We sell light rotary hammers of the 2 to 3 kg class and need a removable SDS-plus drill chuck for them, for new machines and as a spare.
Site users change bits many times a day, and sometimes take the whole chuck off to fit a jaw chuck.

1. We need 60,000 a year, at a works cost of no more than €9 assembled.
2. It takes the 10 mm SDS-plus shank. This has two open grooves, 3.1 mm wide and 6.9 mm across their bottoms. At 90° to them lie two closed grooves of 3.3 mm radius, 6.8 mm across their bottoms. The bit must stay free to slide while it is struck.
3. It fits our spindle, which has an 18 mm bore, a 27 mm outside and a slot 19.2 mm wide and 4 mm deep across its end. Bore and outside are free for 30 mm behind the slot's floor. Four loose 6 mm balls in the wall, 15 mm behind that floor, can enter the bore by 1.5 mm. The 10 mm anvil strikes the bit through the chuck.
4. It carries 30 N·m, a 500 N pull on a jammed bit, and 5,000 blows a minute of 3 J, including idle blows.
5. A bit goes in with a push of 50 N at most, with no control touched.
6. Freeing the bit or the chuck takes at most 10 mm of travel and 70 N, in gloves. A 250 N pull on any control does no harm.
7. Freeing the bit must never free the chuck.
8. It is at most 100 mm long, 60 mm across and 350 g.
9. It works in concrete dust, often overhead, from −10 to 40 °C.
10. The maker is a metalworking and plastics moulding shop. Its sheet-metal presses go up to 25 t, and assembly is by hand at a bench, without adjustment.

## Design

**What the hammer does to the chuck**

Three loads matter. Torque of 30 N·m enters at the spindle's slot and leaves at the bit's open grooves. A pull of 500 N runs from the closed grooves back to the spindle's balls. The worst is the idle blow: with nothing to strike against, the 3 J goes into whatever stops the bit. The anvil hits the shank directly, so the chuck needs a clear bore and no anvil of its own.

I therefore want one hard steel body from bit to spindle, with everything the hand touches kept out of the load path.

**Two sleeves, pulled in opposite directions**

Two controls are needed, one for the bit and one for the chuck. If both were pulled the same way, a hard pull on one could drag the other along. So the front sleeve pulls rearward to free the bit, and the rear sleeve pulls forward to free the chuck. Each has 8 mm of stroke and ends it against the other. A hard pull on either then presses the other onto its rest stop, which is its locked position. One spring between the sleeves returns both.

The sleeves hold about 34 cm³ of material. In steel that is some 270 g, and the chuck would weigh about 500 g. Aluminium would pass at about 330 g, but each sleeve would have to be turned inside and out, which does not suit €9. Glass-filled nylon, PA6-GF30, weighs about 46 g and comes out of the mould finished.

**Holding the bit with two balls**

One ball would carry the whole 500 N and push its spring plate on one side, so that the plate could cock. Two 6.5 mm balls, one for each closed groove, share the load and push squarely. They stand 1.5 mm into the shank. Their slots narrow toward the bore, so the balls cannot fall through when no bit is in.

A hardened holding ring lies over the balls. An entering shank pushes them back up to 4 mm, against a sprung plate, until they can rise behind the ring. No sleeve moves. To free the bit, the front sleeve carries the ring rearward and brings a recess over the balls. They can clear the shank after about 3.4 mm.

In an idle blow the balls try to spread the ring. I estimate 3.8 kN a ball, still to be tested. With a rim 5.35 mm high and 4.2 mm long, taken as a plain rectangle, bending gives 0.318 × 3,800 × 12.8 / 20 = 770 MPa, and the ring's curvature makes it about 890 MPa at the bore. That calls for case-hardened 16MnCr5 and a smooth rim, so the knurl that grips the sleeve sits on a separate spigot.

**Taking the drive on flats, not on balls**

The spindle's balls could carry torque through dimples in the stub. At 30 N·m each would see about 830 N sideways and be cammed outward. The slot is there, so a collar with flats 19 mm apart takes the drive. Its chamfer leaves 3.5 mm of full flat in the slot, so pressure at the corners is about 3 × 30,000 / (2 × 3.5 × 7.3²) = 240 MPa. The flats take up their play after 0.14 mm at the balls and the dimples after 0.27 mm, so the balls only hold the chuck in.

At the other end two keys, 25 mm long with 1.2 mm of working flank, see 30,000 / (2 × 4.2 × 25 × 1.2) = 119 MPa when fully engaged.

**Keeping the chuck on the spindle**

A 500 N pull puts 125 N on each spindle ball. The dimples are 118° drill points, so each ball presses outward with 125 / tan 31° = 208 N. A plastic sleeve bearing on the balls would dent. A hardened coupling ring covers them instead. It slides 6 mm inside the rear sleeve, so the raised balls can push it aside as the chuck goes on, and no control needs pulling.

Idle blows can throw this ring forward. Its bore therefore covers the balls for 4 mm behind their centres. The price is a longer pull: the balls are free after 6.6 mm of the 8.

Let go from full stroke, the rear sleeve returns with (40 + 57) / 2 × 8 mm = 0.39 J. A nylon flange landing on steel would take that as a sharp knock, thousands of times. A 38 × 2.5 mm O-ring lies between them and also softens idle blows.

**Keeping concrete out of the grease**

A nitrile rubber cap wipes the shank with a 9.7 mm lip and seals on the body's nose. Its rear spigot reaches into the front sleeve, and that sleeve's skirt overlaps the rear sleeve's neck. The sleeve's bore also follows the body's flats closely, which protects the balls while the sleeve is pulled and the first overlap is open.

**How the shop makes it at 60,000 a year**

- **Body:** cold-forged hollow in 16MnCr5, turned, broached, milled, drilled, case-hardened and ground on the stub. The keys keep one section for the broach, and the dimples are plain drill points. The keys rule out honing after the quench, so the bore is broached to 10.10 mm.
- **Holding and coupling rings:** turned from tube and case-hardened. Diametral play of 0.3 mm in their bores avoids grinding.
- **Sleeves and ring retainer:** injection moulded. The front sleeve and the retainer come from straight-pull tools. The rear sleeve's ribbed waist needs two slides.
- **Plates and washer:** stamped from sheet of 2 mm or less. The holding plate, of C45, takes the most force to blank: about 157 mm × 1.5 mm × 500 MPa = 118 kN, well inside a 25 t press. It is then hardened. The support plate is also drawn into a shallow cup and carbonitrided, as DC01 has too little carbon to harden by a quench alone.
- **Cap:** compression moulded and stripped off its core.
- **Springs:** coiled from hard-drawn wire.

Balls, the O-ring and three round-wire snap rings for a 20 mm shaft are bought.

**Assembly from the nose, with nothing to adjust**

The rear sleeve is filled from behind: O-ring, support plate, rear spring, coupling ring, then the retainer, welded in ultrasonically. This group slides over the nose to the collar and gets its snap ring. Front spring, holding plate, balls and sleeve spring follow. The front sleeve goes on with its holding ring pressed in. It is held back while a snap ring, the cap washer, another snap ring and the cap are fitted. Fixed shoulders and grooves set every position.

**Check against the brief**

1. **Cost:** not costed. Moulded sleeves, stamped plates and catalogue balls and rings serve it, but every piece has still to be priced.
2. **Shank:** the keys and balls fit the grooves, and the bit can slide. The bore is to be tested, as the quench may close it by up to 0.08 mm and it cannot be corrected afterwards.
3. **Spindle:** met in its sizes. The stub is 17.97 mm across and reaches 27 mm behind the slot's floor. The anvil has a 10.5 mm bore. The buyer has yet to confirm that the balls lie in line with the slot and square to it, as the dimples do.
4. **Loads:** missed by estimate at the holding ring, otherwise to be tested. The torque and pull figures above are hand calculations. Contact of the spindle's balls on the coupling ring is estimated at 3.6 GPa at 500 N, which needs a sound case. On the holding ring, 3.8 kN a ball gives about 8.6 GPa, twice what a ball race bears undented: its land needs axial grooves shaped to the balls. The stub has only 1.7 mm of wall under each dimple. Idle blows need a trial on the hammer, once that ring's fatigue is worked out.
5. **Insertion:** to be tested. The spring gives 14 to 19 N, and lip and friction come on top.
6. **Release:** travel is met, at 3.4 mm for the bit and 6.6 mm for the chuck. Force is to be tested: the springs give up to 43 N and 57 N, without friction. A 250 N pull is not yet shown to be harmless: it puts only about 4.5 MPa on the front sleeve at its snap ring, but 250 × 7.8 / (45 × 1.2² / 6) = 180 MPa where the support plate bends over the collar. Soft DC01 may yield at 140 MPa, so the plate's strength once carbonitrided must be established.
7. **No accidental release:** met, by the opposed pulls.
8. **Size and mass:** met, at 87.5 mm, 52 mm and 285 g.
9. **Dust and cold:** to be tested. The cap's overlap opens while the front sleeve is pulled, and the O-ring stiffens in the cold.
10. **Shop:** met, with the body's forged blanks bought in, as forging them takes more than 25 t. Case-hardening, springs and the rubber cap must be bought in too if the shop lacks the plant. The flats interrupt the snap-ring grooves, for the sake of plain milling cuts; whether the rings then hold under idle blows is open and has to be calculated.

design.py (build123d, millimetres) builds the pieces and their assembly, and ends with product, the parts list, where each made piece names the folder of its shop programs. Its other words: bodies: what moves as one, the first standing still; joins: how the copies of a body hold; joints: a tree, each at 0 in the pose drawn; after: joints that move first; stops: copies that meet at the end of a range; followers: pushed along until they touch; springs: their two ends; order: each copy with the way it comes from, and how far; show: about six seconds of the product at work; stands: false if it is held, hung or bolted down; mounted: what a wall, door or bench holds; slack: loose by nature, but captive; part_of: the larger machine; carries: the load of its use; yearly: how many are made in a year; spec: the ratings, loads, sizes and flows of such a product; turn: leaves its place by turning; aside: pushed off its place meanwhile.

FILE: design.py
"""Quick-change SDS-plus chuck for a light rotary hammer.

Each piece stands along its own z, with z = 0 at its front face; sections are drawn as (radius, z).
"""
from math import asin, degrees, radians, sqrt, tan

from build123d import *


OUTER_D, LENGTH = 52, 87.5
STROKE = 8  # of either sleeve: the bare neck between skirt and bead
RIM_ROUND, EDGE = 1, 0.5  # rear rim of either sleeve; small edges
DRAFT_ANGLE, BORE_DRAFT_ANGLE = 0.6, 1  # of the mouldings; inside the rear band
DRAFT, BORE_DRAFT = tan(radians(DRAFT_ANGLE)), tan(radians(BORE_DRAFT_ANGLE))
WALL, ROOT_R = 2.5, 0.25  # of the mouldings
PLAY = 0.3  # on the diameter, over the body, and the least over the neck

# Bit face, to the SDS-plus shank: 10 mm, two open grooves for the keys and two closed ones for the balls
BORE_D, MOUTH = 10.1, 0.8  # as broached: the quench may close it by up to 0.08
KEY_W, KEY_GAP, KEY_Z, KEY_L, KEY_LEAD = 3, 7.1, 15.5, 25, 1.5
BALL_D, BALL_Y, BALL_Z = 6.5, 6.75, 26.5  # a locked ball stands 1.5 into the shank
BALL_RUN = STROKE / 2  # at the end of its run a ball clears the holding ring, with the sleeve at rest or pulled
SLOT_R, SLOT_Y = 3.35, 6.85  # the slot narrows inward, so that the ball cannot drop through

# Spindle face, to no standard: the stub plugs into a spindle taken as 18 x 27. A slot 19.2 x 4 across the spindle's end
# drives the collar by its flats, and the spindle's own four 6 mm balls hold the chuck in by the dimples
STUB_D, STUB_CHAMFER = 17.97, 0.5  # 18 f7
DRIVE_FLATS = 19
DIMPLES, DIMPLE_POINT, DIMPLE_DEPTH, DIMPLE_Z = 4, 118, 2, 71  # drill points: a ball sinks 1.5, and has 0.3 of play each way when locked
ANVIL_D, DRILL_POINT = 10.5, 140  # the hammer's anvil reaches the bit through this bore

# Body
BODY_L, BODY_D, FLATS = 83, 20, 17
COLLAR_D, COLLAR_Z, COLLAR_END = 24, 51.5, 56  # meets the floor of the spindle's slot
RELIEF_DEPTH = 0.3  # run-out for the grinding wheel

# Round wire rings, to DIN 7993 A20
SNAP_WIRE, SNAP_GAP, GROOVE_R = 2, 3, 1.1
END_PLAY = 0.15  # of a plate behind its snap ring

# Stamped pieces
WASHER_D, WASHER_T = 31, 2
PLATE_D, PLATE_T = 30, 1.5  # seats the front spring wherever that lies on the body
SUPPORT_D, SUPPORT_T, SUPPORT_L, DRAW_R = 41.8, 1.2, 10, 2.4  # its drawn rim guides the locking sleeve and its floor seats the rear spring
PUNCH_R = 1  # corners of their keyed holes

# Hardened rings; a chamfer at each end of the bore cams the balls inward
HOLDING_D, HOLDING_L, HOLDING_CAM = 31, 8.2, 1.3  # deep and smooth, as the balls bend it at each idle blow
HOLDING_SPIGOT_D, HOLDING_SPIGOT_L = 27, 4  # knurled
COUPLING_BORE, COUPLING_HUB_D, COUPLING_D = 27.3, 31.3, 44.7  # covers the balls in the spindle's wall
COUPLING_HUB_L, COUPLING_L, COUPLING_CAM = 4, 8.5, 1
COUPLING_LIP = 2  # behind its flange: keeps the balls covered when an idle blow throws the ring forward
COUPLING_RUN = 6  # the spindle's raised balls push the ring 5 forward in its sleeve as the chuck goes on
RIM_CHAMFER = 0.4

# Dust cap
CAP_R, CAP_L, CAP_TIP_R, CAP_DOME, CAP_ROUND, CAP_EDGE = 18.6, 12.5, 15.8, 1.1, 8, 0.4
FUNNEL_R, LIP_R, LIP_Z, LIP_END = 6.5, 4.85, 2, 3  # the lip wipes the shank
SEAL_R, SEAL_SQUEEZE, CAP_WALL = 8, 0.6, 2.7  # a ring inside seals on the body's nose
CAP_HOLLOW_R, SPIGOT_R, SPIGOT_END = 13.6, 16.3, 17
CAP_SEAT_R, CAP_BEAD_R, CAP_LEAD_R, CAP_LEAD_L = 15.1, 14, 15.7, 2.5  # stretches over the washer and snaps behind it

# Release sleeve
RELEASE_L, NOSE_R, TAPER_L, SEAM = 38.3, 19.1, 7.5, 0.2
STEPS, STEP_R, STEP_Z, STEP_H, STEP_PITCH, STEP_ROUND = 3, 21.2, 10.7, 1, 3.7, 0.8
SKIRT_R, SKIRT_Z, SWELL_R, SWELL_ROUND = 25.7, 23.5, 23.9, 28
WEB_Z, POCKET_R, HOLLOW_R, HOLLOW_Z = 4.8, 17, 18.4, 26
HUB_R, RECESS_R = 15.5, 11.8  # the hub carries the holding ring and centres the sleeve spring
COVE_R, COVE_L = 11.05, 1.2  # a seat of the wire's own radius, which cups the snap ring
KEYED_L = 6  # over this length the bore follows the body's flats, which keeps dust from the balls
GRIP = 0.1  # press fit on the holding ring's spigot, whose knurl bites deeper

# Locking sleeve
LOCKING_L, NECK_R, NECK_L, BEAD_W = 38, 23.4, 11, 2.5
RIBS, RIB_PITCH, RIB_H, RIB_TIP, RIB_ROOT = 9, 1.15, 0.7, 0.25, 0.1
WAIST_R, WAIST_ARC, BAND_Z, BAND_LEAD = 23.7, 15, 25, 0.8
FLANGE_R, FLANGE_T, GUIDE_R, SEAT_R, SEAT_Z = 14.5, 1.6, 21.2, 22.5, 22
PILOT_R, PILOT_L = 15.9, 2  # centres the sleeve spring on the flange

# Damping ring: an O-ring of nitrile rubber, 70 Shore A, that clings in the locking sleeve behind its flange
DAMPER_BORE, DAMPER_CORD = 38, 2.5  # takes idle blows and the sleeve's return on the support plate's rounded edge
DAMPER_GAP = 1.5  # it holds the flange this far off the plate

# Ring retainer, welded ultrasonically into the locking sleeve, down to a shoulder
RETAINER_BORE_R, RETAINER_R, RETAINER_T = 19.5, 23.4, 2.5
WELD_L, MELT = 1.5, 0.15  # the shear joint: its length, and what melts a side

# Springs
FRONT_SPRING = {"wire": 1.4, "outer": 26, "active_coils": 2.5, "free_length": 33}  # returns the holding plate and the balls
SLEEVE_SPRING = {"wire": 1.8, "outer": 36, "active_coils": 4, "free_length": 54.5}  # holds both sleeves on their stops
REAR_SPRING = {"wire": 1.8, "outer": 35.5, "active_coils": 2, "free_length": 38}  # returns the coupling ring

# Where each front face lies, from the tip of the cap
BODY_X = LENGTH - BODY_L
RELEASE_X = CAP_L + SEAM
WASHER_X = RELEASE_X + COVE_L - SNAP_WIRE - END_PLAY - WASHER_T
LOCKING_X = RELEASE_X + RELEASE_L + STROKE - NECK_L
BALL_X = BODY_X + BALL_Z
PLATE_X = BALL_X + sqrt((BALL_D / 2) ** 2 - ((FLATS + PLAY) / 2 - BALL_Y) ** 2)  # it bears on the locked balls
HOLDING_X = BALL_X - 2 - HOLDING_SPIGOT_L  # the land of its bore lies over the locked balls
SUPPORT_X = BODY_X + COLLAR_Z - SUPPORT_T
FLANGE_X = SUPPORT_X - DAMPER_GAP - FLANGE_T
DAMPER_X = FLANGE_X + FLANGE_T + DAMPER_CORD / 2
COUPLING_X = LOCKING_X + SEAT_Z + COUPLING_RUN - COUPLING_HUB_L
RETAINER_X = COUPLING_X + COUPLING_L - COUPLING_LIP

# Sizes that follow from these
SNAP_Z = [x - SNAP_WIRE / 2 - BODY_X for x in (WASHER_X, RELEASE_X + COVE_L, SUPPORT_X - END_PLAY)]  # a ring ahead of each
GROOVES = [(BODY_D - SNAP_WIRE, z) for z in SNAP_Z]  # root diameter, place
RELIEF = (STUB_D - 2 * RELIEF_DEPTH, COLLAR_END + GROOVE_R)
WAIST_Z = (NECK_L + BEAD_W + BAND_Z - BAND_LEAD) / 2
FLANGE_Z = FLANGE_X + FLANGE_T - LOCKING_X
RETAINER_Z = RETAINER_X - LOCKING_X
SLEEVE_SPRING_X = RELEASE_X + WEB_Z + WALL
FRONT_SPRING["fitted_length"] = SUPPORT_X - (PLATE_X + PLATE_T)
SLEEVE_SPRING["fitted_length"] = FLANGE_X - SLEEVE_SPRING_X
REAR_SPRING["fitted_length"] = COUPLING_X + COUPLING_HUB_L - (SUPPORT_X + SUPPORT_T)


def corners(section, *points):
    """The corners of a section that lie nearest to the points."""
    return [section.vertices().sort_by_distance((*p, 0))[0] for p in points]


def keyed_bore():
    """The bore for the shank, with its two keys."""
    with BuildSketch() as bore:
        Circle(BORE_D / 2)
        with PolarLocations(KEY_GAP / 2, 2):
            Rectangle(BORE_D, KEY_W, align=(Align.MIN, Align.CENTER), mode=Mode.SUBTRACT)
    return bore.sketch


def ball_slot():
    """Straight walls on a round bottom, open toward +y."""
    with BuildPart() as slot:
        with BuildSketch(Plane.XZ.offset(-SLOT_Y)) as outline:
            with Locations((0, BALL_Z + BALL_RUN / 2)):
                SlotCenterToCenter(BALL_RUN, 2 * SLOT_R, rotation=90)
        extrude(amount=-BALL_D)
        revolve(split(outline.sketch, Plane.YZ, mode=Mode.PRIVATE), Axis((0, SLOT_Y, 0), (0, 0, -1)), 180)
    return slot.part


def make_body():
    r, collar, stub, bore, anvil, key = (d / 2 for d in (BODY_D, COLLAR_D, STUB_D, BORE_D, ANVIL_D, KEY_GAP))
    key_end, point = KEY_Z + KEY_L, (anvil - key) / tan(radians(DRILL_POINT / 2))
    with BuildPart() as body:
        with BuildSketch(Plane.XZ) as section:
            Polygon((bore, 0), (r, 0), (r, COLLAR_Z), (collar, COLLAR_Z), (collar, COLLAR_END), (stub, COLLAR_END), (stub, BODY_L),
                    (anvil, BODY_L), (anvil, key_end + point), (key, key_end), (key, KEY_Z), (bore, KEY_Z - KEY_LEAD), align=None)
            chamfer(corners(section, (bore, 0), (anvil, BODY_L)), MOUTH)
            chamfer(corners(section, (r, 0), (collar, COLLAR_Z), (collar, COLLAR_END)), EDGE)
            chamfer(corners(section, (stub, BODY_L)), STUB_CHAMFER)
            with Locations(*[(root / 2 + GROOVE_R, z) for root, z in (*GROOVES, RELIEF)]):
                Circle(GROOVE_R, mode=Mode.SUBTRACT)
        revolve(axis=Axis.Z)
        extrude(keyed_bore(), BODY_L, mode=Mode.SUBTRACT)
        # flats, which let the holding plate reach the balls
        with PolarLocations(FLATS / 2, 2, start_angle=90):
            Box(BODY_D, BODY_D, COLLAR_Z, align=(Align.MIN, Align.CENTER, Align.MIN), mode=Mode.SUBTRACT)
        # flats on the collar, which take the drive
        with PolarLocations(DRIVE_FLATS / 2, 2, start_angle=90):
            Box(COLLAR_D, COLLAR_D, COLLAR_END, align=(Align.MIN, Align.CENTER, Align.MIN), mode=Mode.SUBTRACT)
        # slots for the bit's balls, and dimples for the spindle's
        with PolarLocations(0, 2):
            add(ball_slot(), mode=Mode.SUBTRACT)
        with PolarLocations(stub, DIMPLES), Locations(Location((0, 0, DIMPLE_Z), (0, -90, 0))):
            Cone(DIMPLE_DEPTH * tan(radians(DIMPLE_POINT / 2)), 0, DIMPLE_DEPTH, align=(Align.CENTER, Align.CENTER, Align.MIN), mode=Mode.SUBTRACT)
    return body.part


def make_dust_cap():
    bead, seal = WASHER_X + WASHER_T, BODY_X + SEAL_SQUEEZE
    hollow = (CAP_HOLLOW_R, CAP_DOME + CAP_WALL)
    with BuildPart() as cap:
        with BuildSketch(Plane.XZ) as section:
            Polygon((FUNNEL_R, 0), (CAP_TIP_R, CAP_DOME), (CAP_R, CAP_L), (SPIGOT_R, CAP_L), (SPIGOT_R, SPIGOT_END),
                    # bead, and seat on the washer
                    (CAP_LEAD_R, SPIGOT_END), (CAP_BEAD_R, SPIGOT_END - CAP_LEAD_L), (CAP_BEAD_R, bead), (CAP_SEAT_R, bead), (CAP_SEAT_R, WASHER_X),
                    # inside of the dome, seal and lip
                    hollow, (SEAL_R, CAP_WALL), (SEAL_R, seal), (FUNNEL_R, seal), (LIP_R, LIP_END), (LIP_R, LIP_Z), align=None)
            fillet(corners(section, (CAP_TIP_R, CAP_DOME)), CAP_ROUND)
            fillet(corners(section, hollow), CAP_ROUND - CAP_WALL)
            fillet(corners(section, (FUNNEL_R, 0)), CAP_WALL / 2)
            fillet(corners(section, (CAP_R, CAP_L), (SPIGOT_R, SPIGOT_END), (SEAL_R, CAP_WALL), (SEAL_R, seal)), CAP_EDGE)
        revolve(axis=Axis.Z)
    return cap.part


def make_release_sleeve():
    bore, seat, skirt = (BODY_D + PLAY) / 2, (HOLDING_SPIGOT_D - GRIP) / 2, NECK_R + PLAY / 2
    web, shoulder, hub_end = WEB_Z + WALL, HOLDING_X - PLAY - RELEASE_X, HOLDING_X + HOLDING_SPIGOT_L - RELEASE_X
    roots = [(STEP_R + k * STEP_H + STEP_PITCH * DRAFT, STEP_Z + k * STEP_PITCH) for k in range(STEPS)]
    noses = [(STEP_R + (k + 1) * STEP_H, STEP_Z + k * STEP_PITCH) for k in range(STEPS - 1)] + [(SWELL_R, roots[-1][1])]
    swell = (SKIRT_R - (RELEASE_L - SKIRT_Z) * DRAFT, SKIRT_Z)
    with BuildPart() as sleeve:
        with BuildSketch(Plane.XZ) as section:
            Polygon((NOSE_R, 0), (STEP_R, TAPER_L), *[p for step in zip(roots, noses) for p in step], swell, (SKIRT_R, RELEASE_L),
                    # inside of the shell
                    (skirt + (RELEASE_L - HOLLOW_Z) * DRAFT, RELEASE_L), (skirt, HOLLOW_Z), (HOLLOW_R, web),
                    # hub: the holding ring bears on its end
                    (HUB_R + (hub_end - web) * DRAFT, web), (HUB_R, hub_end), (seat, hub_end), (seat, shoulder),
                    # recess for the freed balls, wall for the keyed bore, and cove
                    (RECESS_R + (shoulder - web) * DRAFT, shoulder), (RECESS_R, web), (bore + EDGE, web), (bore + EDGE / 2, KEYED_L),
                    (0, KEYED_L), (0, COVE_L), (COVE_R, COVE_L), (COVE_R, 0),
                    # pocket for the cap's spigot
                    (bore + WALL, 0), (bore + WALL + WEB_Z * DRAFT, WEB_Z), (POCKET_R, WEB_Z), (POCKET_R + WEB_Z * DRAFT, 0), align=None)
            fillet(corners(section, swell), SWELL_ROUND)
            fillet(corners(section, (SKIRT_R, RELEASE_L)), RIM_ROUND)
            fillet(corners(section, (NOSE_R, 0), *noses[:-1]), STEP_ROUND)
            fillet(corners(section, noses[-1], (HOLLOW_R, web), (HUB_R, web), (RECESS_R, web), (POCKET_R, WEB_Z), (bore + WALL, WEB_Z)), EDGE)
            fillet(corners(section, (seat, shoulder)), ROOT_R)
            fillet(corners(section, (COVE_R, COVE_L)), SNAP_WIRE / 2)
            chamfer(corners(section, (skirt, RELEASE_L), (HUB_R, hub_end)), ROOT_R)
            chamfer(corners(section, (seat, hub_end)), EDGE)
        revolve(axis=Axis.Z)
        extrude(keyed_hole(), KEYED_L, taper=-DRAFT_ANGLE, mode=Mode.SUBTRACT)
    return sleeve.part


def waist(k, height=0):
    """A point of the hollow grip, k rib pitches from its middle."""
    z = k * RIB_PITCH
    return WAIST_R + WAIST_ARC - sqrt(WAIST_ARC**2 - z**2) + height, WAIST_Z + z


def make_locking_sleeve():
    r, bead = OUTER_D / 2, OUTER_D / 2 - BEAD_W / 2
    roots = [waist(k - RIBS / 2) for k in range(RIBS + 1)]
    crests = [waist(k - (RIBS - 1) / 2, RIB_H) for k in range(RIBS)]
    band_end, flange = (r - (LOCKING_L - BAND_Z) * DRAFT, LOCKING_L), FLANGE_Z - FLANGE_T
    mouth, seat, weld_end = RETAINER_R + PLAY / 2, RETAINER_R - MELT, RETAINER_Z + WELD_L
    with BuildPart() as sleeve:
        with BuildSketch(Plane.XZ) as section:
            with BuildLine():
                ThreePointArc((bead, NECK_L), (r, NECK_L + BEAD_W / 2), (bead, NECK_L + BEAD_W))
                Polyline((bead, NECK_L + BEAD_W), *[p for rib in zip(roots, crests) for p in rib], roots[-1],
                         (r - BAND_LEAD, BAND_Z - BAND_LEAD), (r, BAND_Z), band_end,
                         # mouth, and seat of the retainer
                         (mouth + (LOCKING_L - weld_end) * BORE_DRAFT, LOCKING_L), (mouth, weld_end + EDGE),
                         (seat + WELD_L * BORE_DRAFT, weld_end), (seat, RETAINER_Z),
                         # bore for the coupling ring, guide on the support plate, and flange with its pilot
                         (SEAT_R + (RETAINER_Z - SEAT_Z) * BORE_DRAFT, RETAINER_Z), (SEAT_R, SEAT_Z),
                         (GUIDE_R + (SEAT_Z - FLANGE_Z) * DRAFT, SEAT_Z), (GUIDE_R, FLANGE_Z), (FLANGE_R, FLANGE_Z),
                         (FLANGE_R, flange - PILOT_L), (PILOT_R - ROOT_R, flange - PILOT_L), (PILOT_R, flange),
                         (GUIDE_R, flange), (GUIDE_R + FLANGE_Z * DRAFT, 0),
                         # neck
                         (NECK_R - NECK_L * DRAFT, 0), (NECK_R, NECK_L), (bead, NECK_L))
            make_face()
            fillet(corners(section, *crests), RIB_TIP)
            fillet(corners(section, *roots), RIB_ROOT)
            fillet(corners(section, band_end), RIM_ROUND)
            fillet(corners(section, (NECK_R, 0), (NECK_R, NECK_L), (GUIDE_R, flange)), EDGE)
            fillet(corners(section, (GUIDE_R, FLANGE_Z), (SEAT_R, SEAT_Z), (PILOT_R, flange)), ROOT_R)
            chamfer(corners(section, (mouth, LOCKING_L)), ROOT_R)
        revolve(axis=Axis.Z)
    return sleeve.part


def make_ring_retainer():
    with BuildPart() as ring:
        with BuildSketch(Plane.XZ) as section:
            Polygon((RETAINER_BORE_R, 0), (RETAINER_R, 0), (RETAINER_R, RETAINER_T), (RETAINER_BORE_R, RETAINER_T), align=None)
            fillet(corners(section, (RETAINER_BORE_R, 0)), EDGE)
        revolve(axis=Axis.Z)
    return ring.part


def make_holding_ring():
    bore, spigot, rim, land = (BODY_D + PLAY) / 2, HOLDING_SPIGOT_D / 2, HOLDING_D / 2, HOLDING_SPIGOT_L + HOLDING_CAM
    with BuildPart() as ring:
        with BuildSketch(Plane.XZ) as section:
            Polygon((RECESS_R, 0), (spigot, 0), (spigot, HOLDING_SPIGOT_L), (rim, HOLDING_SPIGOT_L), (rim, HOLDING_L), (bore, HOLDING_L),
                    (bore, land), (RECESS_R, land - (RECESS_R - bore)), align=None)
            chamfer(corners(section, (bore, HOLDING_L)), HOLDING_CAM)
            chamfer(corners(section, (spigot, 0), (rim, HOLDING_SPIGOT_L), (rim, HOLDING_L)), RIM_CHAMFER)
            fillet(corners(section, (spigot, HOLDING_SPIGOT_L)), EDGE)
        revolve(axis=Axis.Z)
    return ring.part


def make_coupling_ring():
    bore, hub, rim, back = COUPLING_BORE / 2, COUPLING_HUB_D / 2, COUPLING_D / 2, COUPLING_L - COUPLING_LIP
    with BuildPart() as ring:
        with BuildSketch(Plane.XZ) as section:
            Polygon((bore, 0), (hub, 0), (hub, COUPLING_HUB_L), (rim, COUPLING_HUB_L), (rim, back), (hub, back),
                    (hub, COUPLING_L), (bore, COUPLING_L), align=None)
            chamfer(corners(section, (bore, 0), (bore, COUPLING_L)), COUPLING_CAM)
            chamfer(corners(section, (hub, 0), (rim, COUPLING_HUB_L), (hub, COUPLING_L)), RIM_CHAMFER)  # the rim stays square where it meets the retainer
            fillet(corners(section, (hub, COUPLING_HUB_L), (hub, back)), EDGE)
        revolve(axis=Axis.Z)
    return ring.part


def keyed_hole():
    """Slides over the body and its flats."""
    with BuildSketch() as hole:
        Circle((BODY_D + PLAY) / 2)
        Rectangle(2 * BODY_D, FLATS + PLAY, mode=Mode.INTERSECT)
        fillet(hole.vertices().filter_by(lambda v: abs(v.Y) > FLATS / 2), PUNCH_R)
    return hole.sketch


def keyed_plate(d, thickness):
    with BuildPart() as plate:
        with BuildSketch():
            Circle(d / 2)
            add(keyed_hole(), mode=Mode.SUBTRACT)
        extrude(amount=thickness)
    return plate.part


def make_holding_plate():
    return keyed_plate(PLATE_D, PLATE_T)


def drawn_shape(top, inside=False):
    """The outside or the inside of the support plate, up to z = top."""
    wall = SUPPORT_T if inside else 0
    with BuildPart() as shape:
        with BuildSketch(Plane.XY.offset(wall)):
            Circle(SUPPORT_D / 2 - wall)
        extrude(amount=top - wall)
        fillet(shape.faces().sort_by(Axis.Z)[0].edges(), DRAW_R + SUPPORT_T - wall)
    return shape.part


def make_support_plate():
    with BuildPart() as cup:
        add(drawn_shape(SUPPORT_L))
        add(drawn_shape(SUPPORT_L, inside=True), mode=Mode.SUBTRACT)
        extrude(keyed_hole(), SUPPORT_T, mode=Mode.SUBTRACT)
    return cup.part


def make_cap_washer():
    return keyed_plate(WASHER_D, WASHER_T)


def coil(spring):
    with BuildPart() as tube:
        with BuildSketch():
            Circle(spring["outer"] / 2)
            Circle(spring["outer"] / 2 - spring["wire"], mode=Mode.SUBTRACT)
        extrude(amount=spring["fitted_length"])
    return tube.part


def make_front_spring():
    return coil(FRONT_SPRING)


def make_sleeve_spring():
    return coil(SLEEVE_SPRING)


def make_rear_spring():
    return coil(REAR_SPRING)


def make_snap_ring():
    """An open ring as it sits in its groove, with its middle plane at z = 0."""
    with BuildPart() as ring:
        Torus(BODY_D / 2, SNAP_WIRE / 2)
        Box(BODY_D, SNAP_GAP, 2 * SNAP_WIRE, align=(Align.MIN, Align.CENTER, Align.CENTER), mode=Mode.SUBTRACT)
    return ring.part


def make_damping_ring():
    with BuildPart() as ring:
        Torus((DAMPER_BORE + DAMPER_CORD) / 2, DAMPER_CORD / 2)
    return ring.part


def make_ball():
    with BuildPart() as ball:
        Sphere(BALL_D / 2)
    return ball.part


def on_axis(x, up=0):
    return [x, 0, OUTER_D / 2 + up]


def at(x, up=0):
    """The chuck lies along x, with its nose at x = 0 and one ball slot on top."""
    return Location(on_axis(x, up), (90, 90, 0))

if __name__ == "__main__":
    ball, snap_ring = make_ball(), make_snap_ring()
    assembly = Compound(children=[
        at(BODY_X) * make_body(),  # Body-1
        at(0) * make_dust_cap(),  # Dust cap-1
        at(RELEASE_X) * make_release_sleeve(),  # Release sleeve-1
        at(LOCKING_X) * make_locking_sleeve(),  # Locking sleeve-1
        at(WASHER_X) * make_cap_washer(),  # Cap washer-1
        *[at(BODY_X + z) * snap_ring for z in SNAP_Z],  # Snap ring
        *[at(BALL_X, side * BALL_Y) * ball for side in (1, -1)],  # Ball
        at(HOLDING_X) * make_holding_ring(),  # Holding ring-1
        at(PLATE_X) * make_holding_plate(),  # Holding plate-1
        at(PLATE_X + PLATE_T) * make_front_spring(),  # Front spring-1
        at(SLEEVE_SPRING_X) * make_sleeve_spring(),  # Sleeve spring-1
        at(DAMPER_X) * make_damping_ring(),  # Damping ring-1
        at(SUPPORT_X) * make_support_plate(),  # Support plate-1
        at(SUPPORT_X + SUPPORT_T) * make_rear_spring(),  # Rear spring-1
        at(COUPLING_X) * make_coupling_ring(),  # Coupling ring-1
        at(RETAINER_X) * make_ring_retainer(),  # Ring retainer-1
    ])

FRONT, REAR = [-1, 0, 0], [1, 0, 0]
HELD_BACK = {copy: [5, 0, 0] for copy in ("Release sleeve-1", "Holding ring-1", "Holding plate-1")}  # while the nose is fitted
BALLS = {"upper ball": 1, "lower ball": -1}
SWING_R = BALL_RUN + SLOT_R
LIFT = degrees(asin((BORE_D / 2 + BALL_D / 2 - BALL_Y) / SWING_R))  # clear of the shank
FULL_LIFT = degrees(asin((RECESS_R - BALL_D / 2 - BALL_Y) / SWING_R))  # up to the wall of the recess


def both_balls(**moves):
    return {f"{ball}.{way}": value for ball in BALLS for way, value in moves.items()}


product = {
    "name": "Quick-change SDS-plus chuck",
    "yearly": 60000,
    "part_of": "rotary hammer",
    "stands": False,
    "mounted": ["Body-1"],  # by its stub, in the spindle, which also guides the coupling ring
    "pieces": {
        "Body": {"folder": "body", "material": "case-hardening steel 16MnCr5", "finish": "steel"},
        "Dust cap": {"folder": "dust_cap", "material": "rubber NBR", "finish": "black rubber"},
        "Release sleeve": {"folder": "release_sleeve", "material": "PA6-GF30", "finish": "#303030 plastic"},
        "Locking sleeve": {"folder": "locking_sleeve", "material": "PA6-GF30", "finish": "#303030 plastic"},
        "Ring retainer": {"folder": "ring_retainer", "material": "PA6-GF30", "finish": "#303030 plastic"},
        "Holding ring": {"folder": "holding_ring", "material": "case-hardening steel 16MnCr5", "finish": "steel"},
        "Coupling ring": {"folder": "coupling_ring", "material": "case-hardening steel 16MnCr5", "finish": "steel"},
        "Holding plate": {"folder": "holding_plate", "material": "steel C45", "finish": "blackened steel"},
        "Support plate": {"folder": "support_plate", "material": "steel DC01", "finish": "blackened steel"},
        "Cap washer": {"folder": "cap_washer", "material": "steel DC01", "finish": "zinc steel"},
        "Front spring": {"folder": "front_spring", "material": "spring steel", "finish": "steel"},
        "Sleeve spring": {"folder": "sleeve_spring", "material": "spring steel", "finish": "steel"},
        "Rear spring": {"folder": "rear_spring", "material": "spring steel", "finish": "steel"},
        "Ball": {"bought": f"BALL {BALL_D}"},
        "Damping ring": {"bought": f"ORING {DAMPER_BORE}x{DAMPER_CORD}", "material": "rubber NBR"},
        "Snap ring": {"bought": "round wire snap ring DIN 7993 A20", "material": "spring steel", "finish": "blackened steel"},
    },
    "bodies": {
        "body": ["Body-1"],
        "release sleeve": ["Release sleeve-1", "Holding ring-1"],
        "locking sleeve": ["Locking sleeve-1", "Ring retainer-1", "Damping ring-1"],
        "coupling ring": ["Coupling ring-1"],
        "plate": ["Holding plate-1", "Front spring-1"],  # the spring's front end moves with the plate
        "upper ball": ["Ball-1"],
        "lower ball": ["Ball-2"],
    },
    "joins": [
        ["Holding ring-1", "Release sleeve-1", "press"],  # knurled
        ["Dust cap-1", "Cap washer-1", "snap"],
        ["Ring retainer-1", "Locking sleeve-1", "weld"],  # ultrasonic
        *[[f"Snap ring-{k}", "Body-1", "snap"] for k in (1, 2, 3)],
    ],
    "joints": [
        # each sleeve has its whole stroke only while the other is at rest, as they stop on each other
        {"name": "release", "type": "slide", "on": "body", "moves": "release sleeve", "at": on_axis(HOLDING_X + HOLDING_SPIGOT_L), "axis": REAR, "range": [0, STROKE]},
        {"name": "unlock", "type": "slide", "on": "body", "moves": "locking sleeve", "at": on_axis(SUPPORT_X), "axis": FRONT, "range": [0, STROKE]},
        {"name": "ring", "type": "slide", "on": "locking sleeve", "moves": "coupling ring", "at": on_axis(RETAINER_X), "axis": FRONT, "range": [0, COUPLING_RUN]},
        {"name": "plate", "type": "slide", "on": "body", "moves": "plate", "at": on_axis(PLATE_X), "axis": REAR,
         "range": [0, HOLDING_X + HOLDING_L + STROKE - PLATE_X]},
        # a ball lies loose but captive in its slot; it lifts once it has run back, and also once the sleeve is pulled
        *[{"name": ball, "type": "turn-slide", "on": "body", "moves": ball, "at": on_axis(BALL_X + SWING_R, side * BALL_Y),
           "axis": REAR, "about": [0, side, 0], "range": {"slide": [0, BALL_RUN], "turn": [0, FULL_LIFT]},
           "after": {f"{ball}.slide": BALL_RUN}, "slack": True} for ball, side in BALLS.items()],
    ],
    "followers": [{"joint": "plate", "between": ["Holding plate-1", "Holding ring-1", "Ball-1", "Ball-2"], "toward": -1}],
    "stops": [
        {"joint": "release", "at": 0, "between": ["Release sleeve-1", "Snap ring-2"]},
        {"joint": "release", "at": STROKE, "between": ["Release sleeve-1", "Locking sleeve-1"]},
        {"joint": "unlock", "at": 0, "between": ["Damping ring-1", "Support plate-1"]},
        {"joint": "unlock", "at": STROKE, "between": ["Locking sleeve-1", "Release sleeve-1"]},
        {"joint": "ring", "at": 0, "between": ["Coupling ring-1", "Ring retainer-1"]},
        {"joint": "ring", "at": COUPLING_RUN, "between": ["Coupling ring-1", "Locking sleeve-1"]},
    ],
    "springs": [
        {"copy": "Front spring-1", "from": ["plate", on_axis(PLATE_X + PLATE_T)], "to": ["body", on_axis(SUPPORT_X)]},
        {"copy": "Sleeve spring-1", "from": ["release sleeve", on_axis(SLEEVE_SPRING_X)], "to": ["locking sleeve", on_axis(FLANGE_X)]},
        {"copy": "Rear spring-1", "from": ["body", on_axis(SUPPORT_X + SUPPORT_T)], "to": ["coupling ring", on_axis(COUPLING_X + COUPLING_HUB_L)]},
    ],
    "order": [
        {"put": ["Body-1"]},
        {"group": "coupling", "steps": [
            {"put": ["Locking sleeve-1"]},
            *[{"put": [copy], "from": REAR, "travel": 40} for copy in ("Damping ring-1", "Support plate-1", "Rear spring-1", "Coupling ring-1", "Ring retainer-1")]]},
        {"put": ["@coupling"], "from": FRONT, "travel": 90},
        *[{"put": [copy], "from": FRONT, "travel": 55} for copy in ("Snap ring-3", "Front spring-1", "Holding plate-1")],
        {"put": ["Ball-1"], "from": [0, 0, 1], "travel": 15, "aside": {"Holding plate-1": REAR}},
        {"put": ["Ball-2"], "from": [0, 0, -1], "travel": 15, "aside": {"Holding plate-1": REAR}},
        {"put": ["Sleeve spring-1"], "from": FRONT, "travel": 55},
        {"group": "release", "steps": [{"put": ["Release sleeve-1"]}, {"put": ["Holding ring-1"], "from": REAR, "travel": 30}]},
        {"put": ["@release"], "from": FRONT, "travel": 55},
        *[{"put": [copy], "from": FRONT, "travel": 20, "aside": HELD_BACK} for copy in ("Snap ring-2", "Cap washer-1", "Snap ring-1", "Dust cap-1")],
    ],
    "show": [
        # a bit goes in: the balls run back, lift, drop into its grooves and return under the ring
        {"move": both_balls(slide=BALL_RUN), "seconds": 0.4},
        {"move": both_balls(turn=LIFT), "seconds": 0.3},
        {"move": both_balls(turn=0), "seconds": 0.3},
        {"move": both_balls(slide=0), "seconds": 0.3},
        # the release sleeve frees it
        {"move": {"release": STROKE}, "seconds": 1.1},
        {"move": both_balls(turn=LIFT), "seconds": 0.4},
        {"move": both_balls(turn=0), "seconds": 0.3},
        {"move": {"release": 0}, "seconds": 0.8},
        # the locking sleeve uncovers the dimples, which frees the chuck from the hammer
        {"move": {"unlock": STROKE}, "seconds": 1},
        {"move": {"unlock": 0}, "seconds": 0.6},
        # pushed on again, the coupling ring yields to the spindle's balls and springs back over them
        {"move": {"ring": COUPLING_RUN - 1}, "seconds": 0.5},
        {"move": {"ring": 0}, "seconds": 0.2},
    ],
    "carries": [{"on": ["Ball-1", "Ball-2"], "newtons": 500, "way": FRONT}],  # the pull on a stuck bit
    "spec": {
        "size": [LENGTH, OUTER_D, OUTER_D],
        "grams": 285,
        "loads": [{"joint": "release", "newtons": 250}, {"joint": "unlock", "newtons": 250}],
    },
}
